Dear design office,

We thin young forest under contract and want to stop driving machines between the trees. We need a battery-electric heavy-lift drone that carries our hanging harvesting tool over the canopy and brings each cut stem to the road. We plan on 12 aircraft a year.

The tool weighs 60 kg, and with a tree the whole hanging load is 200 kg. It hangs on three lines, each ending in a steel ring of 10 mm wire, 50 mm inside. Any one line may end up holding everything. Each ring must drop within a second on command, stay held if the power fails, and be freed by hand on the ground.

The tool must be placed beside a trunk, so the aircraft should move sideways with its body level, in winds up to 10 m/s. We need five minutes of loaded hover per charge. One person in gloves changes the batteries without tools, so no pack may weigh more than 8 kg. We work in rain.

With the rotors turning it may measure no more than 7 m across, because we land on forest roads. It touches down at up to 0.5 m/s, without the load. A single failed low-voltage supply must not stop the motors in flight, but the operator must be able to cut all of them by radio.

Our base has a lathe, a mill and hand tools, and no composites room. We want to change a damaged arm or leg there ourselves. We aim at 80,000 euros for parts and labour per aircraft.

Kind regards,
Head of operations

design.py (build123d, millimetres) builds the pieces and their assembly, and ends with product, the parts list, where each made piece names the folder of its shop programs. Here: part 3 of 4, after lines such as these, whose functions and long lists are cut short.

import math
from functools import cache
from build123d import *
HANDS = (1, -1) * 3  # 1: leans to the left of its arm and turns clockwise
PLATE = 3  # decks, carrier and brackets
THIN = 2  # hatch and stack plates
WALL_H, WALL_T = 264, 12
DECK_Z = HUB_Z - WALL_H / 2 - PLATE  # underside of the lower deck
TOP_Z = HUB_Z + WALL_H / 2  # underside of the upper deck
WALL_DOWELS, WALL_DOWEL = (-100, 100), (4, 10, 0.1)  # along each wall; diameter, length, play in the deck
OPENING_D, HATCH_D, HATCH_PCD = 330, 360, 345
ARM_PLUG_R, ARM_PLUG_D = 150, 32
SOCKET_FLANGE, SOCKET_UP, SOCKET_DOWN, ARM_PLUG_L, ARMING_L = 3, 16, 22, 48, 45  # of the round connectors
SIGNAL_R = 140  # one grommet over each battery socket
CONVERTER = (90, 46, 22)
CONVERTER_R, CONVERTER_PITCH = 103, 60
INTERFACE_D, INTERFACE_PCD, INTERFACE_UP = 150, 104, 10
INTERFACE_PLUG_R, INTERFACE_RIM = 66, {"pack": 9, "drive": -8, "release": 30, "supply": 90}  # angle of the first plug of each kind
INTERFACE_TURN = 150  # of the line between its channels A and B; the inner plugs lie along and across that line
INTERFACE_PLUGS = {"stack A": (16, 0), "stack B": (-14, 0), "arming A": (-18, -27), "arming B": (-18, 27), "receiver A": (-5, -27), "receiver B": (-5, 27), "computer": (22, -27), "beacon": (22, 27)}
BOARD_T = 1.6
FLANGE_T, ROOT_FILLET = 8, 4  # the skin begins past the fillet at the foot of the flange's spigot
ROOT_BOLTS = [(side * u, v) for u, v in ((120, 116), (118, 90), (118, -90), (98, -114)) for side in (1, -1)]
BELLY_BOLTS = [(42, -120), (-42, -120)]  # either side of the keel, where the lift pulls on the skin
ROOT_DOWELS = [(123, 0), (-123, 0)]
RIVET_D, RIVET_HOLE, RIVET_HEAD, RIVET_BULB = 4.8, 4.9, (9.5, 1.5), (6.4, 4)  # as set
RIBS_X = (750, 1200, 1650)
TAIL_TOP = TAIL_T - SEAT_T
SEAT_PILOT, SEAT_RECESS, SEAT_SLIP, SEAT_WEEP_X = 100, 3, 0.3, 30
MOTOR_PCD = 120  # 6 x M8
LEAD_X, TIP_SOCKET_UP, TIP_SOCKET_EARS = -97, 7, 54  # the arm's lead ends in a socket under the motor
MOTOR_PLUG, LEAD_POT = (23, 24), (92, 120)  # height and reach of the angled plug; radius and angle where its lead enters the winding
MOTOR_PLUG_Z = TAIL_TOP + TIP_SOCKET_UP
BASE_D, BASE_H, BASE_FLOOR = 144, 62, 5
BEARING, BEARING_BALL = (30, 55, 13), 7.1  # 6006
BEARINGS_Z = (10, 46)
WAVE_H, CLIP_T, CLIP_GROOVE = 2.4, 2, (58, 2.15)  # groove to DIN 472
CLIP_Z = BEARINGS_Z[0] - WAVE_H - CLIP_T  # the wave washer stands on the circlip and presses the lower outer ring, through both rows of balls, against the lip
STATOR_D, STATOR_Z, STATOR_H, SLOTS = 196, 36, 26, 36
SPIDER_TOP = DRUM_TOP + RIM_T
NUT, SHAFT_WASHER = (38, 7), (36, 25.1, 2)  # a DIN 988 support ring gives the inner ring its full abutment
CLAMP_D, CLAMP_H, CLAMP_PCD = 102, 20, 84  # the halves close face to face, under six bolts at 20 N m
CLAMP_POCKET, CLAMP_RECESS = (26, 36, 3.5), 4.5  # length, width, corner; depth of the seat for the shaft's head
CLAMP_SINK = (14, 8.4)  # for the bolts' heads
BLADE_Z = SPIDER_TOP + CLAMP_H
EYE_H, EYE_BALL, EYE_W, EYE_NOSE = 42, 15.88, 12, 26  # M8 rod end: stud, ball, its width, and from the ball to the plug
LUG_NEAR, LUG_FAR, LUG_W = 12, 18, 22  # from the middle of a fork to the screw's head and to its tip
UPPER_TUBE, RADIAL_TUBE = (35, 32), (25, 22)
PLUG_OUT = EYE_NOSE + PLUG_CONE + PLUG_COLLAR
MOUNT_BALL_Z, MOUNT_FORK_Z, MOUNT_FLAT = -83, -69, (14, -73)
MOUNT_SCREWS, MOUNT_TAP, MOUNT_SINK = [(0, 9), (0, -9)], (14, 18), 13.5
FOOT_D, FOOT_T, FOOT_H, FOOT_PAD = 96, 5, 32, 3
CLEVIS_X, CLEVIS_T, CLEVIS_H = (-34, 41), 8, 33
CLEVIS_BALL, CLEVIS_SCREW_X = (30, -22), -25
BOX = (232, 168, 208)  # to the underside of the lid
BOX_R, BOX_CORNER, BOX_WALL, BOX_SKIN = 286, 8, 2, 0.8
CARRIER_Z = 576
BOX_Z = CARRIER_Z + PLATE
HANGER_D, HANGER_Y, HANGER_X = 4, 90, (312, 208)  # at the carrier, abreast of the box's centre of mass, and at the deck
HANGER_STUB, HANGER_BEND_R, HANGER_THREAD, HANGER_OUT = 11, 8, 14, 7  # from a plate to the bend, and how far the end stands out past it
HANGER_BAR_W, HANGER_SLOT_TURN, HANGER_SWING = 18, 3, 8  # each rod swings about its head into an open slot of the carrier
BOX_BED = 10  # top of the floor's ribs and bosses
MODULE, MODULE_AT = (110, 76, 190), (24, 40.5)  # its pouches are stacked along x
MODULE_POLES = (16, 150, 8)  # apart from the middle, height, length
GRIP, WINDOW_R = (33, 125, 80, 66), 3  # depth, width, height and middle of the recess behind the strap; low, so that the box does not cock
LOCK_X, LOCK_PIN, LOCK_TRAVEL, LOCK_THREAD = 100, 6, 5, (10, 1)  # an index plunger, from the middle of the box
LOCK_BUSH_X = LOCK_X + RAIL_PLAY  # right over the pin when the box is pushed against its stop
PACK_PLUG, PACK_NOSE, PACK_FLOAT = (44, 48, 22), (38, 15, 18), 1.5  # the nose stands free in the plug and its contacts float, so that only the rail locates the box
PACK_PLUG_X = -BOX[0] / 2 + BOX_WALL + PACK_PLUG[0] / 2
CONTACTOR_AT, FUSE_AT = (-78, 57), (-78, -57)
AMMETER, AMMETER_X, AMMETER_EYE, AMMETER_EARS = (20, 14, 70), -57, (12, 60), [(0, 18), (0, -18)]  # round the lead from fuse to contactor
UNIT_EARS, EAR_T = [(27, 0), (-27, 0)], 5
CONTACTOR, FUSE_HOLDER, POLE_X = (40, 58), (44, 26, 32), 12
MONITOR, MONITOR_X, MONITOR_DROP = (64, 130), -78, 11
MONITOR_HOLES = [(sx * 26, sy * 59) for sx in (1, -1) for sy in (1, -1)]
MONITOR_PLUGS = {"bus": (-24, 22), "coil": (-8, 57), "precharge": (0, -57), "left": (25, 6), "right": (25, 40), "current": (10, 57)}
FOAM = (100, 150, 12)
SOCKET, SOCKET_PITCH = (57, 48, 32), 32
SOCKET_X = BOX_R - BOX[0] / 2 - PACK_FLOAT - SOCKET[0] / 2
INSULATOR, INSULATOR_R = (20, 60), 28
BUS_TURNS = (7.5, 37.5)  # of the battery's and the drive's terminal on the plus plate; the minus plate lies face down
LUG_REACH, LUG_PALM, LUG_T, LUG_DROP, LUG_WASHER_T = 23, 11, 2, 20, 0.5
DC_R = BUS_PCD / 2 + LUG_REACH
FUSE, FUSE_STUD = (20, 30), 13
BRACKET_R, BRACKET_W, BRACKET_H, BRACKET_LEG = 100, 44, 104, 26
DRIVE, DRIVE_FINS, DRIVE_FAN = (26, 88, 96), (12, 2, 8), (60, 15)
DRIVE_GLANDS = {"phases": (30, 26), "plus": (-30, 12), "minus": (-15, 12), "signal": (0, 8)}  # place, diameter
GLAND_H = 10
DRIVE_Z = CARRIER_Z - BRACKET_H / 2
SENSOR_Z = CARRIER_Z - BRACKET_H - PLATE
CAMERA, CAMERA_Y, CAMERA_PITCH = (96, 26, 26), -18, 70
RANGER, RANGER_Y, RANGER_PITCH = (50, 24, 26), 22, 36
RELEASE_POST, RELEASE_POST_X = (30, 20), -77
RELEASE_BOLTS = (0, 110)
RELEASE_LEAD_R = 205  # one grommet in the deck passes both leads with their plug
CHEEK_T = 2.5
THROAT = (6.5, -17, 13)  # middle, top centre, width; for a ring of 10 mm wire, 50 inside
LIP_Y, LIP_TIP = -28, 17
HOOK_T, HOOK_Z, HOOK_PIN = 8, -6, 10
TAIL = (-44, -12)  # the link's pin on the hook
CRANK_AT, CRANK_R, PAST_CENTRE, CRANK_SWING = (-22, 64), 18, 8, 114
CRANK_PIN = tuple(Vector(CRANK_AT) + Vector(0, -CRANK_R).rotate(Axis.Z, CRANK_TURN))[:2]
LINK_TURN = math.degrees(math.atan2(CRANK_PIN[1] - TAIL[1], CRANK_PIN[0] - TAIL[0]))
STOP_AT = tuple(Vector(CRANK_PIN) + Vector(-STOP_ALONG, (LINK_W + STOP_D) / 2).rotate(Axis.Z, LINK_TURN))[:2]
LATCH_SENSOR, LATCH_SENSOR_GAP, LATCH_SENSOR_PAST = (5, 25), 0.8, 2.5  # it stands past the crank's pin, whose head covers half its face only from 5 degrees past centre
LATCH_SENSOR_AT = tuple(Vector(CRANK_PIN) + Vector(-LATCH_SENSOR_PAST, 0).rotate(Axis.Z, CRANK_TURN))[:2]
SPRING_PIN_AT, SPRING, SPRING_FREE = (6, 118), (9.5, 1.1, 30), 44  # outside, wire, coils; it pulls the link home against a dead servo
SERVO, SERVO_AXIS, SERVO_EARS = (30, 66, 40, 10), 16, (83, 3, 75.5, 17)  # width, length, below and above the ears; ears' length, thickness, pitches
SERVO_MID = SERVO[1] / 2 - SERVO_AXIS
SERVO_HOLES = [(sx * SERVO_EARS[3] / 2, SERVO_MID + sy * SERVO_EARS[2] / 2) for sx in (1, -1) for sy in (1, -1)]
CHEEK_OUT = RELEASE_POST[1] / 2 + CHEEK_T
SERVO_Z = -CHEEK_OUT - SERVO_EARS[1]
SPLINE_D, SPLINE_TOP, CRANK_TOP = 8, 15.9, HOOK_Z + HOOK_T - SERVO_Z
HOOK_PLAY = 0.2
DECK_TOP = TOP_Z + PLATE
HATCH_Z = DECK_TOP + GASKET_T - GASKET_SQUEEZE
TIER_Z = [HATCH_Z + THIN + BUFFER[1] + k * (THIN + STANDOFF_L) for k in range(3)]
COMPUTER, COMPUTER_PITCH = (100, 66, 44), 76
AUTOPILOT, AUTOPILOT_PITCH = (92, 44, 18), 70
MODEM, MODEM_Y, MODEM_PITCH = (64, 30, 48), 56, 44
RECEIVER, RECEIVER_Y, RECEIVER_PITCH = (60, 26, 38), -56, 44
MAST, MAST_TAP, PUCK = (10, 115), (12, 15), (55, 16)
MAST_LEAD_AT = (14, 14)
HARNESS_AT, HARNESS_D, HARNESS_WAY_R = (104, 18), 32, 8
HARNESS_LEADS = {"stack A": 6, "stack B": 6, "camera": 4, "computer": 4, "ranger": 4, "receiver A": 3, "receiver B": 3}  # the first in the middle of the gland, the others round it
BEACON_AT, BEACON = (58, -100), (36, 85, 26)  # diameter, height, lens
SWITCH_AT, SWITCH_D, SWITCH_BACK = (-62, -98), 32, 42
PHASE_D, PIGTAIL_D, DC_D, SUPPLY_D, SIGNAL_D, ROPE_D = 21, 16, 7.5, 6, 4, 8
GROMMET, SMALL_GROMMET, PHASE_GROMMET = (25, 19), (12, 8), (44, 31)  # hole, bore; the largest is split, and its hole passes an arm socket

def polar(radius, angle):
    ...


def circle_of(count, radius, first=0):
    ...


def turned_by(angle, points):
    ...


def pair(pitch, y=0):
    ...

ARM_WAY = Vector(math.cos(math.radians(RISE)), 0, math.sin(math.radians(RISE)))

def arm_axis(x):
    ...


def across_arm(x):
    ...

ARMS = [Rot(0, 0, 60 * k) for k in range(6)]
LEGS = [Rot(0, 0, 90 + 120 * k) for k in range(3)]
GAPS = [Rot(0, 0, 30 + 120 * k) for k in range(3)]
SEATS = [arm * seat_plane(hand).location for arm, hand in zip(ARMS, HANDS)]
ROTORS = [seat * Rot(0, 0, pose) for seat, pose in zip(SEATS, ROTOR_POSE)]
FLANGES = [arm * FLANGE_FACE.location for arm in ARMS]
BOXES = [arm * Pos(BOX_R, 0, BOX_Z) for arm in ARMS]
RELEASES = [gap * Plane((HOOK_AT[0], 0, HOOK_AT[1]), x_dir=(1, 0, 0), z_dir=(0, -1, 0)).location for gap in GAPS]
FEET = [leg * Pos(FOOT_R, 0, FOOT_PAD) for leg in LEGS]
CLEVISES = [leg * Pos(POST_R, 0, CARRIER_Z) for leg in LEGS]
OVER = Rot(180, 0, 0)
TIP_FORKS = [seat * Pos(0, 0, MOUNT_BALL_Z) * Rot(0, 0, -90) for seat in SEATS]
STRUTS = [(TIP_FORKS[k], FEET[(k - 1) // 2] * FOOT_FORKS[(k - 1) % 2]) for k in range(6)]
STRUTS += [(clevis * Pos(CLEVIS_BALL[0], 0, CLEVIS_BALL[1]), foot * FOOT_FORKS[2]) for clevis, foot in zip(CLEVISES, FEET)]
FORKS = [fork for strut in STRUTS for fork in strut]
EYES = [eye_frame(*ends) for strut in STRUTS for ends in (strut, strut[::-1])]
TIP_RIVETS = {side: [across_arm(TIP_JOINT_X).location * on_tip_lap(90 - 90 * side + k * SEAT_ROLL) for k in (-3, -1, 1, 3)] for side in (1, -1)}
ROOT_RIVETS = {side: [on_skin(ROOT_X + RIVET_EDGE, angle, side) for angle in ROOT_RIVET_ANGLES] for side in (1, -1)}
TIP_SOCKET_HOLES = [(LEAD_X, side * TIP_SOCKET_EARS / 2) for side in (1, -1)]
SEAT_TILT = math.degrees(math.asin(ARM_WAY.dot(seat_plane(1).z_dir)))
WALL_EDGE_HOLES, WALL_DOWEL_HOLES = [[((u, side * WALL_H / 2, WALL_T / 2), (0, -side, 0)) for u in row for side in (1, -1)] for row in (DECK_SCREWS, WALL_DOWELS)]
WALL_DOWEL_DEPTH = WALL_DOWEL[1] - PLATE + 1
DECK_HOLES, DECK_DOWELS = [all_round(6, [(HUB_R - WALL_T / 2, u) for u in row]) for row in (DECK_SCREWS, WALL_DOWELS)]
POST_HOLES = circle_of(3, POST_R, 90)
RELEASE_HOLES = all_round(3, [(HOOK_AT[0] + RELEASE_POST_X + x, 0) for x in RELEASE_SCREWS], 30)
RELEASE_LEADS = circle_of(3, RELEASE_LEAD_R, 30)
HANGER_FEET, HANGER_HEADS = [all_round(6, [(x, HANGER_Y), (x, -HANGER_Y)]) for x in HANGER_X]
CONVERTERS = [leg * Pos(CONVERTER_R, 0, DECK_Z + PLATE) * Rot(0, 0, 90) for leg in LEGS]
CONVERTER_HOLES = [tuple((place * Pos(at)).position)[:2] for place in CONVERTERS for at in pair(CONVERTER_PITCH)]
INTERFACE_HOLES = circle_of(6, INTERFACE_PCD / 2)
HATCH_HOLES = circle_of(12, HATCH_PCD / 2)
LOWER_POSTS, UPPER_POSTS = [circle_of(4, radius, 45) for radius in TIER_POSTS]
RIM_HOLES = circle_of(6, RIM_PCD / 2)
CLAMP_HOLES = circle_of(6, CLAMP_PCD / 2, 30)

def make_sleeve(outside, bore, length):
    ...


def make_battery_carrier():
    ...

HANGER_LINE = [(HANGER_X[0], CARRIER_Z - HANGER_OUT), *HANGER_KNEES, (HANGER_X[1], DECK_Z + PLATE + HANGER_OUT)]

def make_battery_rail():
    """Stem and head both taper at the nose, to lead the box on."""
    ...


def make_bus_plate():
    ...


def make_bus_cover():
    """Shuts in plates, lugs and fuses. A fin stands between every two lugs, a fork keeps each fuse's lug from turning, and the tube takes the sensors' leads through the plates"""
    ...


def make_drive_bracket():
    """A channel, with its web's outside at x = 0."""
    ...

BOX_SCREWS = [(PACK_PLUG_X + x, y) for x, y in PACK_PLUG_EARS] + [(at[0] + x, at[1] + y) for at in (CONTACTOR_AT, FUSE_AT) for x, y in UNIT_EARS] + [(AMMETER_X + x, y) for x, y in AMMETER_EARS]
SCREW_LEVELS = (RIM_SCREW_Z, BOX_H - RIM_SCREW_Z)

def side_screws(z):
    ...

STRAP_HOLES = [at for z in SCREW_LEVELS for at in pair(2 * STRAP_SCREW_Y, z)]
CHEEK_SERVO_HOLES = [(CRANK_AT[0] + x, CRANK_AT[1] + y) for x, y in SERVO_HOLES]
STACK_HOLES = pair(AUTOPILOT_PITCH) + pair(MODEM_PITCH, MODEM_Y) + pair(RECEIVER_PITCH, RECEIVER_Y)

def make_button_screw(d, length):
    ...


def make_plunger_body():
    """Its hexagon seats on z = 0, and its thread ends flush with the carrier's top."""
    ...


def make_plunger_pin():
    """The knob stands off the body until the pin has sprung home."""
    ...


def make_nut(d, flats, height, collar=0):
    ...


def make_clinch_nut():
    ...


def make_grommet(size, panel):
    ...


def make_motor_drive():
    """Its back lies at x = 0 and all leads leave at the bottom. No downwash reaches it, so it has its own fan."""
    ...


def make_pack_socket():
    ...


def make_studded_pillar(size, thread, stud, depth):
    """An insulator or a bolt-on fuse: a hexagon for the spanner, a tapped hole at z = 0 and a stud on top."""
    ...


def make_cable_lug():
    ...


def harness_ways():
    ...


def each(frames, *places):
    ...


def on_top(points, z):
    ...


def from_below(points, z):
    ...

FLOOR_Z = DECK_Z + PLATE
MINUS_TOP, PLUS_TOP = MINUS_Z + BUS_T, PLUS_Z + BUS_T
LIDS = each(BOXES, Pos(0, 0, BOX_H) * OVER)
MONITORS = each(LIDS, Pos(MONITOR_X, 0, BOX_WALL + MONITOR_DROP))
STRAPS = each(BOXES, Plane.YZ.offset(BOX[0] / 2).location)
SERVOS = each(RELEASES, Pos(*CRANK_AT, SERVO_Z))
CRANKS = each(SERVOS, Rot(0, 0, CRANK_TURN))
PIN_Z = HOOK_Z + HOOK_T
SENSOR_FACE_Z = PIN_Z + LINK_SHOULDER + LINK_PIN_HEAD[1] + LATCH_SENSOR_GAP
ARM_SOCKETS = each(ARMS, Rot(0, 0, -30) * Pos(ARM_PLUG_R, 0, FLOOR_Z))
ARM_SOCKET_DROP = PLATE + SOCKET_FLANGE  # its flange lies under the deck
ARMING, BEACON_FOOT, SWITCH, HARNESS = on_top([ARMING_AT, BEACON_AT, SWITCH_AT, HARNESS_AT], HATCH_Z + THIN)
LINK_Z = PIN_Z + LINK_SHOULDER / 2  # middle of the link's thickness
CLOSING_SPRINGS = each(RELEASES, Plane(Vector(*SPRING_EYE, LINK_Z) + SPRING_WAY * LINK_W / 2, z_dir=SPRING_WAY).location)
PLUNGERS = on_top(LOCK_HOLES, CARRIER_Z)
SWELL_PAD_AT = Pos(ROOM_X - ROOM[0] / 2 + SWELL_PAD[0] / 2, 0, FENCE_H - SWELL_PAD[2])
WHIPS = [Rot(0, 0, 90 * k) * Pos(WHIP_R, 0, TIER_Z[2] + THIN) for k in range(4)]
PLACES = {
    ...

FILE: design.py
    "Hanger jam nut": on_top(HANGER_FEET, BOX_Z) + from_below(HANGER_HEADS, DECK_Z),
    "Hanger nut": from_below(HANGER_FEET, CARRIER_Z) + on_top(HANGER_HEADS, FLOOR_Z),
    "Hub clevis": CLEVISES,
    "Clevis bolt": each(CLEVISES, Pos(0, 0, -CLEVIS_T) * OVER),
    "Clevis screw": each(CLEVISES, Pos(CLEVIS_SCREW_X, 0, PLATE)),
    "Post screw": on_top(POST_HOLES, FLOOR_Z),
    "Release post": each(RELEASES, Pos(RELEASE_POST_X, 0)),
    "Release screw": from_below(RELEASE_HOLES, CARRIER_Z) + on_top(RELEASE_HOLES, FLOOR_Z),
    "Servo cheek": each(RELEASES, Pos(0, 0, -CHEEK_OUT)),
    "Sensor cheek": each(RELEASES, Pos(0, 0, CHEEK_OUT - CHEEK_T)),
    "Cheek bolt": each(RELEASES, *on_top([(RELEASE_POST_X, y) for y in RELEASE_BOLTS], CHEEK_OUT)),
    "Cheek nut": each(RELEASES, *from_below([(RELEASE_POST_X, y) for y in RELEASE_BOLTS], -CHEEK_OUT)),
    "Load hook": each(RELEASES, Pos(0, 0, HOOK_Z)),
    "Short hook spacer": each(RELEASES, Pos(0, 0, -RELEASE_POST[1] / 2 + HOOK_PLAY / 2)),
    "Long hook spacer": each(RELEASES, Pos(0, 0, PIN_Z + HOOK_PLAY / 2)),
    "Hook pin": each(RELEASES, Pos(0, 0, -CHEEK_OUT)),
    "Hook pin nut": each(RELEASES, Pos(0, 0, -CHEEK_OUT) * OVER),
    "Release link": each(RELEASES, Pos(*TAIL, LINK_Z - CHEEK_T / 2) * Rot(0, 0, LINK_TURN)),
    "Link pin": each(RELEASES, *on_top([TAIL, CRANK_PIN], PIN_Z)),
    "Stop pin": each(RELEASES, Pos(*STOP_AT, -CHEEK_OUT)),
    "Spring pin": each(RELEASES, Pos(*SPRING_PIN_AT, -CHEEK_OUT)),
    "Stop pin nut": each(RELEASES, *from_below([STOP_AT, SPRING_PIN_AT], -CHEEK_OUT)),
    "Closing spring": CLOSING_SPRINGS,
    "Servo case": SERVOS,
    "Servo output": CRANKS,
    "Servo arm": CRANKS,
    "Servo arm screw": each(CRANKS, Pos(0, 0, CRANK_TOP)),
    "Servo screw": each(SERVOS, *from_below(SERVO_HOLES, 0)),
    "Servo nut": each(RELEASES, *on_top(CHEEK_SERVO_HOLES, CHEEK_T - CHEEK_OUT)),
    "Latch sensor": each(RELEASES, Pos(*LATCH_SENSOR_AT, SENSOR_FACE_Z)),
    "Latch sensor nut": each(RELEASES, Pos(*LATCH_SENSOR_AT, CHEEK_OUT)),
    "Lower deck": [Pos(0, 0, DECK_Z)],
    "Hub wall": each(FLANGES, Rot(0, 180, 0)),
    "Wall dowel": each(FLANGES, *[Rot(0, 180, 0) * Plane(at, z_dir=along).offset(WALL_DOWEL_DEPTH - WALL_DOWEL[1]).location for at, along in WALL_DOWEL_HOLES]),
    "Upper deck": [Pos(0, 0, TOP_Z)],
    "Deck screw": from_below(DECK_HOLES, DECK_Z) + on_top(DECK_HOLES, DECK_TOP),
    "Deck grommet": on_top(circle_of(6, SIGNAL_R), DECK_Z),
    "Release grommet": on_top(RELEASE_LEADS, DECK_Z),
    "Arm socket": each(ARM_SOCKETS, Pos(0, 0, -ARM_SOCKET_DROP)),
    "Arm socket nut": ARM_SOCKETS,
    "Arm plug": each(ARM_SOCKETS, Pos(0, 0, SOCKET_UP)),
    "Converter": CONVERTERS,
    "Converter screw": from_below(CONVERTER_HOLES, DECK_Z),
    "Board standoff": on_top(INTERFACE_HOLES, FLOOR_Z),
    "Interface board": [Pos(0, 0, FLOOR_Z + INTERFACE_UP)],
    "Board screw": on_top(INTERFACE_HOLES, FLOOR_Z + INTERFACE_UP + BOARD_T),
    "Left arm shell": ARMS,
    "Right arm shell": ARMS,
    "Crest strap": ARMS,
    "Keel strap": ARMS,
    "Root flange": FLANGES,
    "Root rivet": each(ARMS, *ROOT_RIVETS[1], *ROOT_RIVETS[-1]),
    "Tip rivet": each(ARMS, *TIP_RIVETS[1], *TIP_RIVETS[-1]),
    "Root dowel": each(FLANGES, *on_top(ROOT_DOWELS, -WALL_T)),
    "Root bolt": each(FLANGES, *on_top(ROOT_BOLTS, FLANGE_T)),
    "Belly bolt": each(FLANGES, *on_top(BELLY_BOLTS, FLANGE_T)),
    **{name: each(ARMS, across_arm(x).location) for name, x in zip(("Inner rib", "Middle rib", "Outer rib"), RIBS_X)},
    "Motor seat": each(SEATS, Rot(0, -SEAT_TILT, 0)),
    "Tip socket": each(SEATS, Pos(LEAD_X, 0, TAIL_TOP)),
    "Tip socket screw": each(SEATS, *on_top(TIP_SOCKET_HOLES, TAIL_TOP + SOCKET_FLANGE)),
    "Motor plug": each(SEATS, Pos(LEAD_X, 0, MOTOR_PLUG_Z)),
    "Tip mount": SEATS,
    "Mount screw": each(SEATS, *on_top(MOUNT_SCREWS, -SEAT_RECESS)),
    "Motor base": SEATS,
    "Motor screw": each(SEATS, *on_top(circle_of(6, MOTOR_PCD / 2, 30), BASE_FLOOR)),
    "Stator core": SEATS,
    "Stator winding": SEATS,
    "Bearing outer ring": each(SEATS, *[Pos(0, 0, z) for z in BEARINGS_Z]),
    "Bearing inner ring": each(SEATS, *[Pos(0, 0, z) for z in BEARINGS_Z]),
    "Inner spacer": each(SEATS, Pos(0, 0, BEARINGS_Z[0] + BEARING[2])),
    "Wave washer": each(SEATS, Pos(0, 0, CLIP_Z + CLIP_T)),
    "Circlip": each(SEATS, Pos(0, 0, CLIP_Z)),
    "Motor shaft": ROTORS,
    "Shaft washer": each(ROTORS, Pos(0, 0, BEARINGS_Z[0] - SHAFT_WASHER[2])),
    "Shaft nut": each(ROTORS, Pos(0, 0, BEARINGS_Z[0] - SHAFT_WASHER[2] - NUT[1])),
    "Rotor spider": ROTORS,
    "Rotor drum": ROTORS,
    "Magnet ring": ROTORS,
    "Rim screw": each(ROTORS, *on_top(RIM_HOLES, SPIDER_TOP)),
    "Clamp half": each(ROTORS, Pos(0, 0, SPIDER_TOP), Pos(0, 0, BLADE_Z + CLAMP_H) * OVER),
    "Clamp bolt": each(ROTORS, *on_top(CLAMP_HOLES, BLADE_Z + CLAMP_H - CLAMP_SINK[1])),
    "Blade CW": each(ROTORS[::2], Pos(0, 0, BLADE_Z), Pos(0, 0, BLADE_Z) * Rot(0, 0, 180)),
    "Blade CCW": each(ROTORS[1::2], Pos(0, 0, BLADE_Z), Pos(0, 0, BLADE_Z) * Rot(0, 0, 180)),
    "Upper strut": each(EYES[:12:2], Pos(0, 0, -PLUG_OUT) * OVER),
    "Radial strut": each(EYES[12::2], Pos(0, 0, -PLUG_OUT) * OVER),
    "Upper strut plug": each(EYES[:12], Pos(0, 0, -PLUG_OUT)),
    "Radial strut plug": each(EYES[12:], Pos(0, 0, -PLUG_OUT)),
    "Rod end body": EYES,
    "Rod end ball": FORKS,
    "Rod end nut": each(EYES, Pos(0, 0, -EYE_NOSE)),
    "Tip pin screw": each(TIP_FORKS, Pos(0, MOUNT_FLAT[0], 0) * Rot(-90, 0, 0)),
    "Fork screw": each(FORKS[1:12:2] + FORKS[12:], Pos(0, LUG_NEAR, 0) * Rot(-90, 0, 0)),
    "Foot": FEET,
    "Foot pad": each(FEET, Pos(0, 0, -FOOT_PAD)),
    "Battery tray": BOXES,
    "Left battery wall": BOXES,
    "Right battery wall": BOXES,
    "Grip cup": each(STRAPS, Pos(0, GRIP[3], -BOX_SKIN)),
    "Wall screw": each(BOXES, *[screw.location for z in SCREW_LEVELS for screw in side_screws(z)]),
    "Lock insert": each(BOXES, Pos(LOCK_BUSH_X, 0, 0)),
    "Battery strap": STRAPS,
    "Strap screw": each(STRAPS, *on_top(STRAP_HOLES, THIN)),
    "Pack plug": each(BOXES, Pos(PACK_PLUG_X, 0, BOX_BED)),
    "Contactor": each(BOXES, Pos(*CONTACTOR_AT, BOX_BED)),
    "Pack fuse": each(BOXES, Pos(*FUSE_AT, BOX_BED)),
    "Current sensor": each(BOXES, Pos(AMMETER_X, 0, BOX_BED)),
    "Box screw": each(BOXES, *on_top(BOX_SCREWS, BOX_BED + EAR_T)),
    "Cell module": each(BOXES, *on_top([(MODULE_AT[0], side * MODULE_AT[1]) for side in (1, -1)], BOX_BED)),
    "Module pad": each(BOXES, Pos(MODULE_AT[0], 0, BOX[2] - FOAM[2])),
    "Swell pad": [end * SWELL_PAD_AT for ends in zip(BOXES, LIDS) for end in ends],
    "Battery lid": LIDS,
    "Monitor board": MONITORS,
    "Monitor screw": each(MONITORS, *on_top(MONITOR_HOLES, BOARD_T)),
    "Hatch gasket": [Pos(0, 0, DECK_TOP)],
    "Hatch": [Pos(0, 0, HATCH_Z)],
    "Hatch screw": on_top(HATCH_HOLES, HATCH_Z + THIN),
    "Harness gland": [HARNESS],
    "Main switch": [SWITCH],
    "Main switch handle": [SWITCH],
    "Panel nut": from_below([HARNESS_AT, SWITCH_AT], HATCH_Z),
    "Beacon": [BEACON_FOOT],
    "Beacon nut": from_below([BEACON_AT], HATCH_Z),
    "Arming socket": [ARMING],
    "Arming socket nut": [ARMING * Pos(0, 0, -THIN) * OVER],
    "Arming plug": [ARMING * Pos(0, 0, SOCKET_UP)],
    "Stack buffer": on_top(LOWER_POSTS, HATCH_Z + THIN),
    "Buffer nut": from_below(LOWER_POSTS, HATCH_Z),
    "Lower tier": [Pos(0, 0, TIER_Z[0])],
    "Middle tier": [Pos(0, 0, TIER_Z[1])],
    "Antenna tier": [Pos(0, 0, TIER_Z[2])],
    "Stack standoff": on_top(LOWER_POSTS, TIER_Z[0] + THIN) + on_top(UPPER_POSTS, TIER_Z[1] + THIN),
    "Tier screw": on_top(LOWER_POSTS, TIER_Z[1] + THIN) + from_below(UPPER_POSTS, TIER_Z[1]) + on_top(UPPER_POSTS, TIER_Z[2] + THIN) + from_below([(0, 0)], TIER_Z[2]),
    "Vision computer": [Pos(0, 0, TIER_Z[0] + THIN)],
    "Flight controller": [Pos(0, 0, TIER_Z[1] + THIN)],
    "Modem": [Pos(0, MODEM_Y, TIER_Z[1] + THIN)],
    "Termination receiver": [Pos(0, RECEIVER_Y, TIER_Z[1] + THIN)],
    "Avionics screw": from_below(pair(COMPUTER_PITCH), TIER_Z[0]) + from_below(STACK_HOLES, TIER_Z[1]),
    "Whip antenna": WHIPS,
    "Whip nut": each(WHIPS, Pos(0, 0, -THIN) * OVER),
    "Mast grommet": on_top([MAST_LEAD_AT], TIER_Z[2]),
    "Mast": [Pos(0, 0, TIER_Z[2] + THIN)],
    "Satellite antenna": [Pos(0, 0, TIER_Z[2] + THIN + MAST[1])],
}


def copies(name, piece):
    return [place * piece for place in PLACES[name]]


def named(name, k=0, of=1):
    """The names of the k-th of so many equal shares of a piece's copies."""
    share = len(PLACES[name]) // of
    return [f"{name}-{n + 1}" for n in range(k * share, (k + 1) * share)]


def point(place, *at):
    return list((place * Pos(*at)).position)


def heading(place, way):
    return list((place * Pos(*way)).position - place.position)


# ======== Order of assembly
UP, DOWN, OUT, IN, LEFT, RIGHT = (0, 0, 1), (0, 0, -1), (1, 0, 0), (-1, 0, 0), (0, 1, 0), (0, -1, 0)


def put(names, way=UP, travel=40):
    """Steps that bring copies in from a way of their own frames; those that come alike share a step."""
    steps = {}
    for name in [names] if isinstance(names, str) else names:
        piece, _, number = name.rpartition("-")
        steps.setdefault(tuple(round(v, 6) for v in heading(PLACES[piece][int(number) - 1], way)), []).append(name)
    return [{"put": some, "from": list(side), "travel": travel} for side, some in steps.items()]


def together(names, place, way, travel):
    return [{"put": names, "from": heading(place, way), "travel": travel}]


def group(name, first, *steps):
    return [{"group": name, "steps": [{"put": [first]}, *(step for some in steps for step in some)]}]


def shells(k):
    return [f"{side} arm shell-{k + 1}" for side in ("Left", "Right")]


def blades(k):
    return named("Blade CW" if HANDS[k] > 0 else "Blade CCW", k // 2, 3)


def arm_steps(k):
    """The shells close over straps, spigot and lip. The arm's lead is laid in with its tip socket, and the ribs are slid over it. Its slack lets the plug go in ahead of the arm."""
    six = lambda name: named(name, k, 6)
    left, right = shells(k)
    return [
        *group(f"arm {k + 1}", left, *(together(six(name), ARMS[k], RIGHT, 300) for name in ("Crest strap", "Keel strap", "Root flange", "Motor seat")), put(right, RIGHT, 150),
               put(six("Root rivet") + six("Tip rivet"), UP, 15), put(six("Tip socket")), put(six("Tip socket screw")),
               put(six("Outer rib"), DOWN, 1600), put(six("Middle rib"), DOWN, 1150), put(six("Inner rib"), DOWN, 700),
               put(six("Tip mount"), DOWN, 100), put(six("Mount screw"))),
        {"put": six("Arm plug"), "path": [[0, 0, 90], heading(ARMS[k], (200, 0, 0))]},
        *together([f"@arm {k + 1}"], ARMS[k], OUT, 60), *put(six("Root bolt") + six("Belly bolt"), UP, 200),
    ]


def motor_steps(k):
    six = lambda name: named(name, k, 6)
    lower, upper = zip(six("Bearing inner ring"), six("Bearing outer ring"))
    return [
        *group(f"bell {k + 1}", *six("Rotor spider"), put(six("Motor shaft"), UP, 100), put(six("Rotor drum"), DOWN, 90), put(six("Rim screw")), put(six("Magnet ring"), DOWN, 70)),
        *group(f"motor {k + 1}", *six("Motor base"), together(list(upper), SEATS[k], DOWN, 70), put(six("Inner spacer"), DOWN, 60), together(list(lower), SEATS[k], DOWN, 40),
               put(six("Wave washer"), DOWN), put(six("Circlip"), DOWN), together(six("Stator core") + six("Stator winding"), SEATS[k], UP, 60),
               together([f"@bell {k + 1}"], SEATS[k], UP, 90), put(six("Shaft washer"), DOWN), put(six("Shaft nut"), DOWN)),
        *put(six("Motor plug")), *together([f"@motor {k + 1}"], SEATS[k], UP, 40), *put(six("Motor screw"), UP, 110),
    ]


def rotor_steps(k):
    lower, upper = named("Clamp half", k, 6)
    return put(lower) + put(blades(k)[0], UP, 60) + put(blades(k)[1], UP, 60) + put(upper, DOWN) + put(named("Clamp bolt", k, 6), UP, 70)


def strut_steps(k):
    kind, n, count = ("Upper strut", k, 6) if k < 6 else ("Radial strut", k - 6, 3)
    steps = [put(named(kind + " plug", n, count), UP, 70)]
    for end in (2 * k + 1, 2 * k + 2):
        steps += [put(f"Rod end nut-{end}"), together([f"Rod end body-{end}", f"Rod end ball-{end}"], EYES[end - 1], UP, 40)]
    return group(f"strut {k + 1}", f"{kind}-{n + 1}", *steps) + together([f"@strut {k + 1}"], STRUTS[k][0], DOWN, 40)


def release_steps(k):
    three = lambda name: named(name, k, 3)
    return [
        *group(f"release {k + 1}", *three("Servo cheek"), together(three("Servo case") + three("Servo output"), RELEASES[k], DOWN, 30), put(three("Servo screw")), put(three("Servo nut")),
               put(three("Servo arm")), put(three("Servo arm screw")), put(three("Release post")), put(three("Short hook spacer")), put(three("Load hook")), put(three("Release link")), put(three("Link pin")),
               put(three("Closing spring"), heading(CLOSING_SPRINGS[k].inverse() * RELEASES[k], UP)), put(three("Long hook spacer")), put(three("Sensor cheek")), put(three("Cheek bolt"), UP, 50), put(three("Cheek nut")),
               put(three("Hook pin") + three("Stop pin") + three("Spring pin"), UP, 50), put(three("Hook pin nut") + three("Stop pin nut")), put(three("Latch sensor")), put(three("Latch sensor nut"))),
        *together([f"@release {k + 1}"], GAPS[k], OUT, 140),
    ]


def drive_steps(k):
    return group(f"drive {k + 1}", f"Drive bracket-{k + 1}", put(named("Bracket nut", k, 6), UP, 10), put(f"Motor drive-{k + 1}", OUT), put(named("Drive screw", k, 6))) + together([f"@drive {k + 1}"], ARMS[k], DOWN, 40)


def hanger_steps(n):
    """The rod goes up through the deck, and then swings into its slot."""
    swing = {"at": [*HANGER_HEADS[n - 1], DECK_Z], "axis": list(UP), "angle": HANGER_SWING if n % 2 else -HANGER_SWING}
    fit = {"put": [f"@hanger {n}"], "turn": swing, "path": [[0, 0, -2 * HANGER_OUT], heading(ARMS[(n - 1) // 2], (200, 0, 0))]}
    return group(f"hanger {n}", f"Hanger rod-{n}", put([f"Hanger jam nut-{n}", f"Hanger jam nut-{n + 12}"], DOWN)) + [fit]


def battery_steps(k):
    six = lambda name: named(name, k, 6)
    tray_pad, lid_pad = six("Swell pad")
    slide = together([f"@battery {k + 1}"], BOXES[k], OUT, 260)[0]
    return [
        *group(f"lid {k + 1}", *six("Battery lid"), put(six("Monitor board")), put(six("Monitor screw")), put(six("Module pad"), DOWN), put(lid_pad)),
        *group(f"sleeve {k + 1}", *six("Left battery wall"), put(six("Right battery wall"), RIGHT), [{"put": six("Grip cup"), "path": [heading(BOXES[k], (-10, 0, 0)), [0, 0, 200]]}]),
        *group(f"battery {k + 1}", *six("Battery tray"), put(six("Lock insert"), DOWN), put(six("Pack plug") + six("Contactor") + six("Pack fuse") + six("Current sensor")), put(six("Box screw"), UP, 80), put(tray_pad), put(six("Cell module"), UP, 80),
               together([f"@sleeve {k + 1}"], BOXES[k], UP, 220), together([f"@lid {k + 1}"], BOXES[k], UP, 40), put(six("Wall screw")), put(six("Battery strap")), put(six("Strap screw"))),
        {**slide, "aside": {f"Lock plunger pin-{k + 1}": [0, 0, -LOCK_TRAVEL]}},
    ]


def assembly_order():
    lugs, lug_washers, lug_screws, tier_screws, avionics_screws = named("Cable lug"), named("Lug washer"), named("Lug screw"), named("Tier screw"), named("Avionics screw")
    steps = [{"put": ["Battery carrier-1"]}, *put(named("Carrier grommet")), *put(named("Battery rail")), *put(named("Rail screw")), *put(named("Pack socket")), *put(named("Socket screw"))]
    steps += [step for n in range(1, 7) for step in put([f"Lock plunger-{n}", f"Lock plunger pin-{n}"], DOWN)]
    steps += put(named("Bus insulator", 0, 2)) + put(named("Insulator screw"))
    steps += [step for k in range(6) for step in drive_steps(k)] + put(named("Bracket screw"))
    steps += group("sensors", "Sensor plate-1", put(["Stereo camera-1", "Range finder-1"]), put(named("Sensor screw"))) + together(["@sensors"], Pos(), DOWN, 40) + put(named("Sensor plate screw"))
    steps += put("Bus plate-1", DOWN) + put(lugs[:12]) + put(lug_washers[:12]) + put(lug_screws[:12]) + put(named("Bus insulator", 1, 2))
    steps += group("plus plate", "Bus plate-2", put(named("Drive fuse"), DOWN), put(named("Fuse nut"))) + together(["@plus plate"], Pos(), UP, 40) + put(named("Insulator nut"))
    steps += put(lugs[12:]) + put(lug_washers[12:]) + put(lug_screws[12:]) + put("Bus cover-1", UP, 180) + put(named("Cover screw"))
    steps += put(named("Hub clevis"), DOWN) + put(named("Clevis screw")) + put(named("Carrier post")) + put(named("Clevis bolt"))
    walls = [step for k in range(6) for step in group(f"wall {k + 1}", f"Hub wall-{k + 1}", put(named("Wall dowel", k, 6), DOWN), put(named("Root dowel", k, 6)))]
    steps += walls + group("hub", "Lower deck-1", put(named("Deck grommet") + named("Release grommet")), *[together([f"@wall {k + 1}"], Pos(), UP, 40) for k in range(6)], put(named("Deck screw", 0, 2)),
                           put(named("Converter"), UP, 300), put(named("Converter screw")), put(named("Board standoff"), UP, 300), put("Interface board-1", UP, 300), put(named("Board screw"), UP, 300))
    steps += together(["@hub"], Pos(), UP, 60) + [step for n in range(1, 13) for step in hanger_steps(n)] + [step for k in range(3) for step in release_steps(k)]
    steps += put(named("Release screw", 0, 2) + named("Hanger nut", 0, 2)) + put(named("Post screw") + named("Release screw", 1, 2) + named("Hanger nut", 1, 2), UP, 300)
    steps += put(named("Arm socket"), DOWN, 260) + put(named("Arm socket nut"), UP, 300) + put(named("Phase grommet")) + put("Upper deck-1") + put(named("Deck screw", 1, 2))
    steps += [step for k in (0, 3, 1, 4, 2, 5) for step in arm_steps(k)]
    steps += [step for k in range(6) for step in motor_steps(k)]
    steps += [step for k in range(9) for step in strut_steps(k)] + put(named("Tip pin screw")) + put(named("Fork screw")[6::2])
    steps += put(named("Foot"), DOWN) + put(named("Fork screw")[:6] + named("Fork screw")[7::2]) + put(named("Foot pad"), DOWN)
    steps += group("computer", "Lower tier-1", put("Vision computer-1"), put(avionics_screws[:2]))
    steps += group("radios", "Middle tier-1", put(["Flight controller-1", "Modem-1", "Termination receiver-1"]), put(avionics_screws[2:]), put(named("Stack standoff", 1, 2)), put(tier_screws[4:8]))
    steps += group("antennas", "Antenna tier-1", put("Mast grommet-1"), put(named("Whip antenna")), put(named("Whip nut")), put("Mast-1"), put(tier_screws[12:]), put("Satellite antenna-1"))
    steps += group("stack", "Hatch-1", put(["Harness gland-1", "Arming socket-1", "Beacon-1"]), put(["Main switch-1", "Main switch handle-1"], UP, 60), put(named("Panel nut") + ["Arming socket nut-1", "Beacon nut-1"], UP, 60),
                   put(named("Stack buffer")), put(named("Buffer nut")), together(["@computer"], Pos(), UP, 40), put(named("Stack standoff", 0, 2)),
                   together(["@radios"], Pos(), UP, 40), put(tier_screws[:4]), together(["@antennas"], Pos(), UP, 40), put(tier_screws[8:12]))
    steps += put("Hatch gasket-1") + together(["@stack"], Pos(), UP, 60) + put(named("Hatch screw"))
    steps += [step for k in range(6) for step in battery_steps(k) + rotor_steps(k)]
    return steps + put("Arming plug-1")


# ======== Cables
def run(place, *steps):
    """Points and headings of a cable, given in that frame."""
    return [["frame", point(place, *at), heading(place, way)] for at, way in steps]


def cable(d, finish, *runs):
    return {"d": d, "finish": finish, "through": [step for some in runs for step in some]}


def turn(a, b, z, way):
    """A half circle that leaves a along way, up or down, at height z and comes back over b."""
    across = (b[0] - a[0], b[1] - a[1], 0)
    return [((*a, z), way), (((a[0] + b[0]) / 2, (a[1] + b[1]) / 2, z + way[2] * math.dist(a, b) / 2), across), ((*b, z), (0, 0, -way[2]))]


BLACK, RED, GREY, TURQUOISE = "black rubber", "#8c1c1c rubber", "dark grey plastic", "#3fc4b8 plastic"
BOARD_Z = FLOOR_Z + INTERFACE_UP + BOARD_T
GLAND_Z = DRIVE_Z - DRIVE[2] / 2 - GLAND_H


def rim_plug(kind, shift=0):
    return polar(INTERFACE_PLUG_R, INTERFACE_RIM[kind] + shift)


def inner_plug(name):
    return turned_by(INTERFACE_TURN, [INTERFACE_PLUGS[name]])[0]


def sector_cables(k):
    arm, seat = ARMS[k], SEATS[k]
    gland = {name: (BRACKET_R + DRIVE[0] / 2, y) for name, (y, _) in DRIVE_GLANDS.items()}
    riser, loop_end = polar(ARM_PLUG_R, -30), (134, -99)
    beside = tuple(Vector(riser) + Vector(polar((PHASE_D + SIGNAL_D + 1) / 2, 60)))[:2]
    socket_back, socket_top, pigtail_z = SOCKET_X - SOCKET[0] / 2, BOX_Z + SOCKET[2], MOTOR_PLUG_Z + MOTOR_PLUG[0] / 2
    pot_way = Vector(polar(1, 15))
    out = [
        cable(PHASE_D, BLACK, run(arm, ((*gland["phases"], GLAND_Z), DOWN), *turn(gland["phases"], loop_end, 420, DOWN), ((*riser, CARRIER_Z - 20), UP), ((*riser, FLOOR_Z - SOCKET_DOWN), UP))),
        cable(PHASE_D, BLACK, run(arm, ((*riser, FLOOR_Z + SOCKET_UP + ARM_PLUG_L), UP), ((195, -42, 935), (0.88, 0.47, 0.05)), (arm_axis(400), ARM_WAY), *[(arm_axis(x), ARM_WAY) for x in RIBS_X]),
              run(seat, ((LEAD_X - 68, 0, -62), (1, 0, 0.1)), ((LEAD_X, 0, TAIL_TOP - SOCKET_DOWN), (1, 0, 1)))),
        cable(PIGTAIL_D, BLACK, run(seat, ((LEAD_X, MOTOR_PLUG[1], pigtail_z), LEFT), (Vector(*polar(*LEAD_POT), pigtail_z) - pot_way * MOTOR_PLUG[0] / 2, pot_way))),
        cable(SIGNAL_D, GREY, run(arm, ((*gland["signal"], GLAND_Z), DOWN), *turn(gland["signal"], beside, 440, DOWN), ((*beside, socket_top), UP), ((SIGNAL_R, -4.5, 785), UP),
                                  *turn((SIGNAL_R, -4.5), rim_plug("drive"), 825, UP), ((*rim_plug("drive"), BOARD_Z), DOWN))),
        cable(SIGNAL_D, GREY, run(arm, ((SIGNAL_R, 4.5, socket_top), UP), *turn((SIGNAL_R, 4.5), rim_plug("pack"), 825, UP), ((*rim_plug("pack"), BOARD_Z), DOWN))),
    ]
    for pole, finish, side, top, fuse, low in (("plus", RED, 1, PLUS_TOP, FUSE[1], 425), ("minus", BLACK, -1, MINUS_TOP, 0, 445)):
        pack, drive, grommet_way = polar(DC_R, side * BUS_TURNS[0]), polar(DC_R, (side * BUS_TURNS[1]) % 60), polar(DC_R, 30 + side * 3.2)
        rise = [((*pack, MINUS_TOP - LUG_DROP), UP)] + [((*pack, top - LUG_DROP), UP)] * (side > 0)
        fall = [((*drive, top + fuse - LUG_DROP), DOWN)] * (side > 0) + [((*drive, MINUS_TOP - LUG_DROP), DOWN)]
        out.append(cable(DC_D, finish, run(arm, ((socket_back, pack[1], BOX_Z + 10), IN), *rise)))
        out.append(cable(DC_D, finish, run(arm, *fall, ((*grommet_way, BOX_Z + 4), DOWN), *turn(grommet_way, gland[pole], low, DOWN), ((*gland[pole], GLAND_Z), UP))))
    return out

def battery_cables(box):
    apart, height, length = MODULE_POLES
    face, pole_z, near, far = MODULE_AT[0] - MODULE[0] / 2, BOX_BED + height, MODULE_AT[1] - apart, MODULE_AT[1] + apart
    pole_x, board_z, plug_z = face - length, BOX[2] - MONITOR_DROP - BOARD_T, BOX_BED + PACK_PLUG[2]
    fuse_z, contactor_z = BOX_BED + FUSE_HOLDER[2] + 6, BOX_BED + CONTACTOR[1] + 6
    fuse_in, fuse_out = [(FUSE_AT[0] + x, FUSE_AT[1]) for x in (-POLE_X, POLE_X)]
    switch_in, switch_out = [(CONTACTOR_AT[0] + x, CONTACTOR_AT[1]) for x in (POLE_X, -POLE_X)]
    plus, minus, aux, tap = (PACK_PLUG_X - 6, 4), (PACK_PLUG_X + 15, -12), (PACK_PLUG_X - 10, -16), (PACK_PLUG_X + 2, -20)
    pad = {name: (MONITOR_X + x, -y) for name, (x, y) in MONITOR_PLUGS.items()}
    return [
        cable(DC_D, RED, run(box, ((pole_x, near, pole_z), IN), ((pole_x - near, 0, pole_z), RIGHT), ((pole_x, -near, pole_z), OUT))),
        cable(DC_D, RED, run(box, ((pole_x, -far, pole_z), IN), ((*fuse_in, pole_z - 50), DOWN), ((*fuse_in, fuse_z), DOWN))),
        cable(DC_D, RED, run(box, ((fuse_out[0], fuse_out[1] + 5, fuse_z - 2), LEFT), ((AMMETER_X, 0, BOX_BED + AMMETER_EYE[1]), LEFT), ((switch_in[0], switch_in[1] - 5, contactor_z - 1.5), LEFT))),
        cable(DC_D, RED, run(box, *turn(switch_out, plus, contactor_z, UP), ((*plus, plug_z), DOWN))),
        cable(DC_D, BLACK, run(box, ((pole_x, far, pole_z), IN), ((-72, 32, 140), (-0.45, -0.7, -0.55)), ((*minus, 70), DOWN), ((*minus, plug_z), DOWN))),
        cable(3, RED, run(box, *turn((FUSE_AT[0], FUSE_AT[1] + 9), tap, fuse_z - 6, UP), ((*tap, plug_z), DOWN))),
        cable(SIGNAL_D, GREY, run(box, ((*pad["bus"], board_z), DOWN), ((*aux, plug_z), DOWN))),
        cable(3, GREY, run(box, ((*pad["coil"], board_z), DOWN), ((-95, -30, 140), (-0.2, 0.8, -0.55)), ((CONTACTOR_AT[0], CONTACTOR_AT[1] - 14, contactor_z - 6), DOWN))),
        cable(3, GREY, run(box, ((*pad["precharge"], board_z), DOWN), ((CONTACTOR_AT[0], CONTACTOR_AT[1] + 14, contactor_z - 6), DOWN))),
        cable(2, BLACK, run(box, ((*pad["precharge"], board_z), DOWN), ((pole_x + 3, far, pole_z + 6), DOWN))),
        cable(3, GREY, run(box, ((*pad["current"], board_z), DOWN), ((AMMETER_X, 0, BOX_BED + AMMETER[2]), DOWN))),
        *[cable(3, GREY, run(box, ((*pad[name], board_z), DOWN), ((face, side * (near - 12), board_z - 22), OUT))) for name, side in (("left", 1), ("right", -1))],
    ]


def release_cables(k):
    servo_end = (CRANK_AT[0], CRANK_AT[1] + SERVO_MID + SERVO[1] / 2, SERVO_Z - 20)
    x, y, z = *LATCH_SENSOR_AT, SENSOR_FACE_Z + LATCH_SENSOR[1]

    def to_board(side):
        grommet_way = [((RELEASE_LEAD_R, side * 4, level), UP) for level in (DECK_Z - 8, FLOOR_Z + 10)]
        return run(GAPS[k], ((270, side * 25, 758), (-1, -0.3 * side, 0)), ((230, side * 16, 760), (-1, -0.25 * side, 0.1)), *grommet_way,
                   ((175, side * 32, 850), IN), ((110, side * 20, 855), (-1, -0.2 * side, 0)), ((*polar(INTERFACE_PLUG_R, 3 * side), BOARD_Z), DOWN))

    return [cable(SIGNAL_D, BLACK, run(RELEASES[k], (servo_end, LEFT)), to_board(1)),
            cable(3, BLACK, run(RELEASES[k], ((x, y, z), UP), ((x, y + 12, z + 12), LEFT), ((x + 4, servo_end[1], 36), LEFT)), to_board(-1))]


def supply_cables(k):
    """From the always-live pins of a pack, by one pole of the main switch and a converter, to the board."""
    leg, top = LEGS[k], FLOOR_Z + CONVERTER[2]
    riser, inlet, outlet = polar(SIGNAL_R + 5.5, 30), (CONVERTER_R, 39), (CONVERTER_R + 10, -39)
    line, load = [run(SWITCH, ((*at, -SWITCH_BACK), UP)) for at in circle_of(6, 9)[2 * k:2 * k + 2]]
    return [cable(SIGNAL_D, RED, run(leg, ((*riser, BOX_Z + SOCKET[2]), UP), ((*riser, top), UP)), line),
            cable(SIGNAL_D, RED, run(leg, ((*inlet, top), UP)), load),
            cable(SUPPLY_D, RED, run(leg, *turn(outlet, polar(INTERFACE_PLUG_R, 0), top, UP), ((*polar(INTERFACE_PLUG_R, 0), BOARD_Z), DOWN)))]


def stack_cables():
    world = Pos()
    low, middle, top = [z + THIN for z in TIER_Z]

    def from_board(name):
        return [((*inner_plug(name), BOARD_Z), UP)]

    def from_sensor(sensor_y, side):
        riser = (side * (SIGNAL_R - 5.5), 0)
        return [((0, sensor_y, SENSOR_Z), UP), ((3 * side, 0, CARRIER_Z - 20), UP), ((3 * side, 0, 752), UP), ((23 * side, 0, 772), (side, 0, 0)), ((114 * side, 0, 772), (side, 0, 0)), ((*riser, 792), UP), ((*riser, 830), UP)]

    def harness(name, finish, below, *above):
        way = harness_ways()[name]
        return cable(HARNESS_LEADS[name], finish, run(world, *below), run(HARNESS, ((*way, -25), UP), ((*way, 24), UP)), run(world, *above))

    out = [
        *[harness(name, BLACK, from_board(name), ((118, 12 + y, 1205), UP), ((80, 6 + y, 1250), IN), ((40, y, middle + AUTOPILOT[2]), DOWN)) for name, y in (("stack A", -4), ("stack B", 4))],
        harness("computer", RED, from_board("computer"), ((COMPUTER[0] / 2, 14, low + 32), IN)),
        harness("camera", GREY, from_sensor(CAMERA_Y, 1), ((COMPUTER[0] / 2, 26, low + 36), IN)),
        harness("ranger", GREY, from_sensor(RANGER_Y, -1), ((COMPUTER[0] / 2, 0, low + 36), IN)),
        *[harness(name, RED, from_board(name), ((98, y - 30, 1180), (0, -0.4, 1)), ((62, RECEIVER_Y + y, middle + 28), IN), ((RECEIVER[0] / 2, RECEIVER_Y + y, middle + 28), IN)) for name, y in (("receiver A", 3), ("receiver B", -3))],
        *[cable(3, RED, run(world, *from_board(name)), run(ARMING, ((x, 0, -SOCKET_DOWN), UP))) for name, x in (("arming A", 4), ("arming B", -4))],
        cable(3, RED, run(world, *from_board("beacon")), run(BEACON_FOOT, ((0, 0, -10), UP))),
        cable(SIGNAL_D, GREY, run(world, ((-COMPUTER[0] / 2, 0, low + 30), IN), ((-98, 0, middle - 15), UP), ((-72, 0, middle + 13), OUT), ((-AUTOPILOT[0] / 2, 0, middle + 12), OUT))),
        cable(SIGNAL_D, BLACK, run(world, ((-COMPUTER[0] / 2, 22, low + 30), IN), ((-92, 38, middle - 10), UP), ((-MODEM[0] / 2, MODEM_Y + 4, middle + 34), OUT))),
        cable(3, BLACK, run(world, ((*MAST_LEAD_AT, top + MAST[1]), DOWN), ((*MAST_LEAD_AT, middle + AUTOPILOT[2] + 22), DOWN))),
    ]
    ends = [(26, RECEIVER_Y, RECEIVER[2]), (0, MODEM_Y - 8, MODEM[2]), (-29, MODEM_Y - 8, MODEM[2]), (0, RECEIVER_Y + 6, RECEIVER[2])]
    return out + [cable(2, BLACK, run(whip, ((0, 0, -10), DOWN)), run(world, ((ex, ey, middle + ez), DOWN))) for whip, (ex, ey, ez) in zip(WHIPS, ends)]


KNOT, HITCH, TETHER_END = (105, 20, 205), (85, 15, 115), (-900, -260)
LOOP_R = HATCH_D / 2 + 14


def tether():
    """The trial rope: a loop round the hatch, three legs down between the arms, guys to the feet, and its loose end on the floor."""
    world, deck = Pos(), DECK_TOP + ROPE_D / 2
    out = [cable(ROPE_D, TURQUOISE, run(world, *[((*polar(LOOP_R, a), deck), (*polar(1, a + 90), 0)) for a in range(30, 391, 45)]))]
    for gap in GAPS:
        leg = run(gap, ((LOOP_R, 0, deck), OUT), ((286, 0, deck), OUT), ((312, 0, deck - 26), DOWN), ((362, 10, 640), DOWN), ((342, 10, 525), (-0.55, 0, -0.83)))
        out.append(cable(ROPE_D, TURQUOISE, leg, run(world, (KNOT, Vector(KNOT) - Vector(leg[-1][1])))))
    out.append(cable(2 * ROPE_D, TURQUOISE, run(world, (KNOT, (-0.2, 0, -1)), (HITCH, (-0.2, 0, -1)))))
    out.append(cable(ROPE_D, TURQUOISE, run(world, (HITCH, (-0.2, 0, -1)), ((-20, -15, ROPE_D / 2), (-1, -0.28, 0)), ((*TETHER_END, ROPE_D / 2), (-1, -0.28, 0)))))
    ties = [point(EYES[13 + 2 * k], 0, 0, -PLUG_OUT - 20) for k in range(3)]
    for tie in ties:
        end = Vector(tie) - Vector(0, 0, RADIAL_TUBE[0] / 2 + 3)
        out.append(cable(6, TURQUOISE, run(world, (HITCH, end - Vector(HITCH)), (end, end - Vector(HITCH)))))
    far, near = [Vector(ties[k]) - Vector(0, 0, RADIAL_TUBE[0] / 2 + 3) for k in (0, 2)]
    sag = Vector((far.X + near.X) / 2, (far.Y + near.Y) / 2, 3)
    return out + [cable(6, TURQUOISE, run(world, (far, sag - far), (sag, near - far), (near, near - sag)))]


# ======== The list of pieces
def made(folder, material, finish):
    return {"folder": folder, "material": material, "finish": finish}


def unit(name, material, finish, grams, *threads, **more):
    return {"bought": name, "material": material, "finish": finish, "grams": grams, **({"threads": list(threads)} if threads else {}), **more}


def thread(male, d, pitch, start, end):
    return {"male": male, "d": d, "pitch": pitch, "from": list(start), "to": list(end)}


def feet(pitch):
    return [thread(False, 4, 0.7, (*at, 0), (*at, 8)) for at in pair(pitch)]


def hanger_threads():
    return [thread(True, HANGER_D, 0.7, (x, 0, z), (x, 0, z + way * HANGER_THREAD)) for (x, z), way in ((HANGER_LINE[0], 1), (HANGER_LINE[-1], -1))]


def grommet(size, panel):
    return unit(f"snap-in rubber grommet for a {size[0]} mm hole, {size[0]} x {size[1]}, {panel} mm panel", "rubber EPDM", "black rubber", size[0] / 10)


def blind_rivet(length, grip, grams):
    return {**unit(f"closed-end blind rivet {RIVET_D} x {length}, ISO 15973, dome, aluminium, grip {grip}, 2.2 kN in shear", "aluminium AlMg5", CARBON, grams), "set": True}


def stainless(name):
    return {"bought": name, "finish": "stainless steel"}


SHEET, ALLOY, STRONG = "aluminium 5052-H32", "aluminium 6061-T6", "aluminium 7075-T6"
CAST = "aluminium A356"  # investment cast, and supplied in the T6 temper
CARBON, CASE, ANODISED, BRIGHT, NYLON = "#34343a paint", "#1e2028 paint", "black anodised", "aluminium", "#1e2028 plastic"
MOTOR_KIT = "frameless outrunner motor 196 x 26, 36 slots 42 poles, 104 V, 45 N m, 75 N m peak, 2100 rpm, Hall sensors and thermistor"
SERVO_NAME = "sealed large-scale servo 66 x 30, 12 V 4 A, 11 N m, ball-bearing output"
ROD_END = "rod end M8, male, right-hand, bore 8, 10 kN"
BEARING_NAME = "ball bearing 6006-2RS, 30 x 55 x 13"
PLUNGER_NAME = "mini index plunger M10 x 1, pin 6, travel 5, sprung 5 to 12 N, with rest position, stainless"
SWITCH_NAME = "rotary DC main switch, 3 poles, 150 V 10 A, M32, with detents and padlock eye, IP66"
MOTOR_CONNECTOR = "3 x 150 A and 6 signal pins, keyed, push-pull latch, IP67"
PACK_CONNECTOR = "2 x 175 A and 8 signal pins, 150 V, finger-proof and sealed, floating contacts that gather 1.5 mm"
BLADE_NAME = "carbon propeller blade for 1900 mm, {}, with bonded 7075 root ferrule 26"
SMALL_SHOULDER_SCREW = unit("shoulder screw 6 x 25, M5, ISO 7379, stainless", "stainless steel 304", "stainless steel", 9.3, thread(True, 5, 0.8, (0, 0, 0), (0, 0, -9.5)))
LOCK_NUT_32 = unit("hex lock nut M32x1.5, 36 across flats, 4 high", "brass", "nickel", 10.8, thread(False, 32, 1.5, (0, 0, 0), (0, 0, 4)))
LOCK_NUT_20 = unit("hex lock nut M20x1.5, 24 across flats, 3 high", "brass", "nickel", 4.7, thread(False, 20, 1.5, (0, 0, 0), (0, 0, 3)))


def drive_pairs():
    rotors = [{"joint": f"rotor {k + 1}", "by": [f"Stator core-{k + 1}", f"Magnet ring-{k + 1}"], "rated": 45, "peak": 75, "speed": 2100 * 6} for k in range(6)]
    return rotors + [{"joint": f"release {k + 1}", "by": [f"Servo case-{k + 1}", f"Servo output-{k + 1}"], "rated": 3.7, "peak": 11, "speed": 300} for k in range(3)]


HOOK_SEATS = [point(place, THROAT[0], LIP_Y, HOOK_Z + HOOK_T / 2) for place in RELEASES]
PAYLOAD, THRUST = 1962, 616  # newtons, on the three hooks and from each rotor in loaded hover


def rated_loads():
    """On one hook, which may be the last to let go, and on one rotor; the others are alike."""
    return [{"on": "Load hook-1", "newtons": PAYLOAD, "way": list(DOWN), "at": HOOK_SEATS[0]},
            {"on": "Rotor spider-1", "newtons": THRUST, "way": heading(SEATS[0], UP), "at": point(SEATS[0], 0, 0, SPIDER_TOP)}]


def collar_flats(width, z, place):
    return {"features": [{"at": [CLAMP_POCKET[0] / 4, side * width / 2, z], "place": place} for side in (1, -1)]}


def bodies():
    out = {"frame": ["Battery carrier-1"]}
    for k in range(6):
        turning = ("Motor shaft", "Shaft washer", "Shaft nut", "Bearing inner ring", "Inner spacer", "Rotor spider", "Rotor drum", "Magnet ring", "Rim screw", "Clamp half", "Clamp bolt")
        out[f"rotor {k + 1}"] = [copy for name in turning for copy in named(name, k, 6)] + blades(k)
        out[f"lock {k + 1}"] = [f"Lock plunger pin-{k + 1}"]
    for n in (1, 2, 3):
        out[f"crank {n}"] = [f"Servo output-{n}", f"Servo arm-{n}", f"Servo arm screw-{n}", f"Link pin-{2 * n}"]
        out[f"link {n}"] = [f"Release link-{n}"]
        out[f"hook {n}"] = [f"Load hook-{n}", f"Link pin-{2 * n - 1}"]
    return {**out, "main switch": ["Main switch handle-1"]}


def joints():
    hinge = lambda name, on, moves, place, at, **more: {"name": name, "type": "hinge", "on": on, "moves": moves, "at": point(place, *at, 0), "axis": heading(place, UP), **more}
    out = [hinge(f"rotor {k + 1}", "frame", f"rotor {k + 1}", seat * Pos(0, 0, STATOR_Z), (0, 0)) for k, seat in enumerate(SEATS)]
    for n, place in enumerate(RELEASES, 1):
        out += [hinge(f"release {n}", "frame", f"crank {n}", place, CRANK_AT, range=[0, CRANK_SWING]), hinge(f"link {n}", f"crank {n}", f"link {n}", place, CRANK_PIN), hinge(f"hook {n}", "frame", f"hook {n}", place, (0, 0))]
    for n, place in enumerate(PLUNGERS, 1):
        out.append({"name": f"lock {n}", "type": "slide", "on": "frame", "moves": f"lock {n}", "at": point(place, 0, 0, 0), "axis": list(DOWN), "range": [0, LOCK_TRAVEL], "holds_by": [f"Lock plunger-{n}", f"Lock plunger pin-{n}"]})
    return out + [hinge("main switch", "frame", "main switch", SWITCH, (0, 0), range=[-90, 0], holds_by=["Main switch-1", "Main switch handle-1"])]


def joins():
    out = []
    for k in range(6):
        n = k + 1
        # Toughened structural epoxy with spacer beads, on blasted, sol-gel treated and primed faces, cured in the jig over a bladder. The rivets are set wet; they stop peel, and hold the arm if a bond fails.
        out += [[shell, f"{piece}-{n}", "glue"] for shell in shells(k) for piece in ("Crest strap", "Keel strap", "Root flange", "Motor seat")]
        out += [[rivet, f"{end}-{n}", "stake"] for kind, end in (("Root rivet", "Root flange"), ("Tip rivet", "Motor seat")) for rivet in named(kind, k, 6)]
        out += [[f"{rib} rib-{n}", shell, "glue"] for rib in ("Inner", "Middle", "Outer") for shell in shells(k)]  # elastic adhesive
        out += [[f"Hub wall-{n}", f"{deck} deck-1", "glue"] for deck in ("Lower", "Upper")]  # epoxy; the screws alone would slip under the arms' moment
        out += [[nut, f"Drive bracket-{n}", "press"] for nut in named("Bracket nut", k, 6)]
        out += [[dowel, f"Hub wall-{n}", "press"] for dowel in named("Root dowel", k, 6) + named("Wall dowel", k, 6)]
        out += [[f"Stator core-{n}", f"Motor base-{n}", "glue"], [f"Magnet ring-{n}", f"Rotor drum-{n}", "glue"], [f"Motor shaft-{n}", f"Rotor spider-{n}", "press"]]
        out += [[f"Lock insert-{n}", f"Battery tray-{n}", "press"]]
        out += [[f"Arm plug-{n}", f"Arm socket-{n}", "press"], [f"Motor plug-{n}", f"Tip socket-{n}", "press"]]  # held by the connector's own push-pull latch
        walls = [f"{side} battery wall-{n}" for side in ("Left", "Right")]
        out += [[*walls, "weld"], *([f"Grip cup-{n}", wall, "glue"] for wall in walls), [f"Module pad-{n}", f"Battery lid-{n}", "glue"]]
        out += [[pad, f"Battery {end}-{n}", "glue"] for pad, end in zip(named("Swell pad", k, 6), ("tray", "lid"))]
        out += [[module, f"Battery tray-{n}", "glue"] for module in named("Cell module", k, 6)]  # on beads of silicone under the outer end, so that the stack can swell inward
        out += [[plug, f"Upper strut-{n}", "glue"] for plug in named("Upper strut plug", k, 6)]
    for k in range(3):
        out += [[plug, f"Radial strut-{k + 1}", "glue"] for plug in named("Radial strut plug", k, 3)]
        out += [[f"Foot pad-{k + 1}", f"Foot-{k + 1}", "glue"]]
    return out + [["Arming plug-1", "Arming socket-1", "press"]]  # held by the connector's own locking ring


def spin(turns, release=0):
    return {**{f"rotor {k + 1}": -hand * 360 * turns for k, hand in enumerate(HANDS)}, **{f"release {n}": release for n in (1, 2, 3)}}


if __name__ == "__main__":
    assembly = Compound(children=[
        *copies("Battery carrier", make_battery_carrier()),  # Battery carrier
        *copies("Battery rail", make_battery_rail()),  # Battery rail
        *copies("Rail screw", make_button_screw(4, 10)),  # Rail screw
        *copies("Lock plunger", make_plunger_body()),  # Lock plunger
        *copies("Lock plunger pin", make_plunger_pin()),  # Lock plunger pin
        *copies("Carrier grommet", make_grommet(GROMMET, PLATE)),  # Carrier grommet
        *copies("Phase grommet", make_grommet(PHASE_GROMMET, PLATE)),  # Phase grommet
        *copies("Pack socket", make_pack_socket()),  # Pack socket
        *copies("Socket screw", make_button_screw(4, 10)),  # Socket screw
        *copies("Bus insulator", make_studded_pillar(INSULATOR, 6, 12, 12)),  # Bus insulator
        *copies("Insulator screw", make_button_screw(6, 12)),  # Insulator screw
        *copies("Insulator nut", make_nut(6, 10, 5.2, 1.8)),  # Insulator nut
        *copies("Bus plate", make_bus_plate()),  # Bus plate
        *copies("Drive fuse", make_studded_pillar(FUSE, 5, FUSE_STUD, 9)),  # Drive fuse
        *copies("Fuse nut", make_nut(5, 8, 4.7, 1.5)),  # Fuse nut
        *copies("Cable lug", make_cable_lug()),  # Cable lug
        *copies("Lug washer", make_sleeve(10, 5.3, LUG_WASHER_T)),  # Lug washer
        *copies("Lug screw", make_button_screw(5, 8)),  # Lug screw
        *copies("Bus cover", make_bus_cover()),  # Bus cover
        *copies("Cover screw", make_button_screw(4, 6)),  # Cover screw
        *copies("Drive bracket", make_drive_bracket()),  # Drive bracket
        *copies("Bracket nut", make_clinch_nut()),  # Bracket nut
        *copies("Motor drive", make_motor_drive()),  # Motor drive
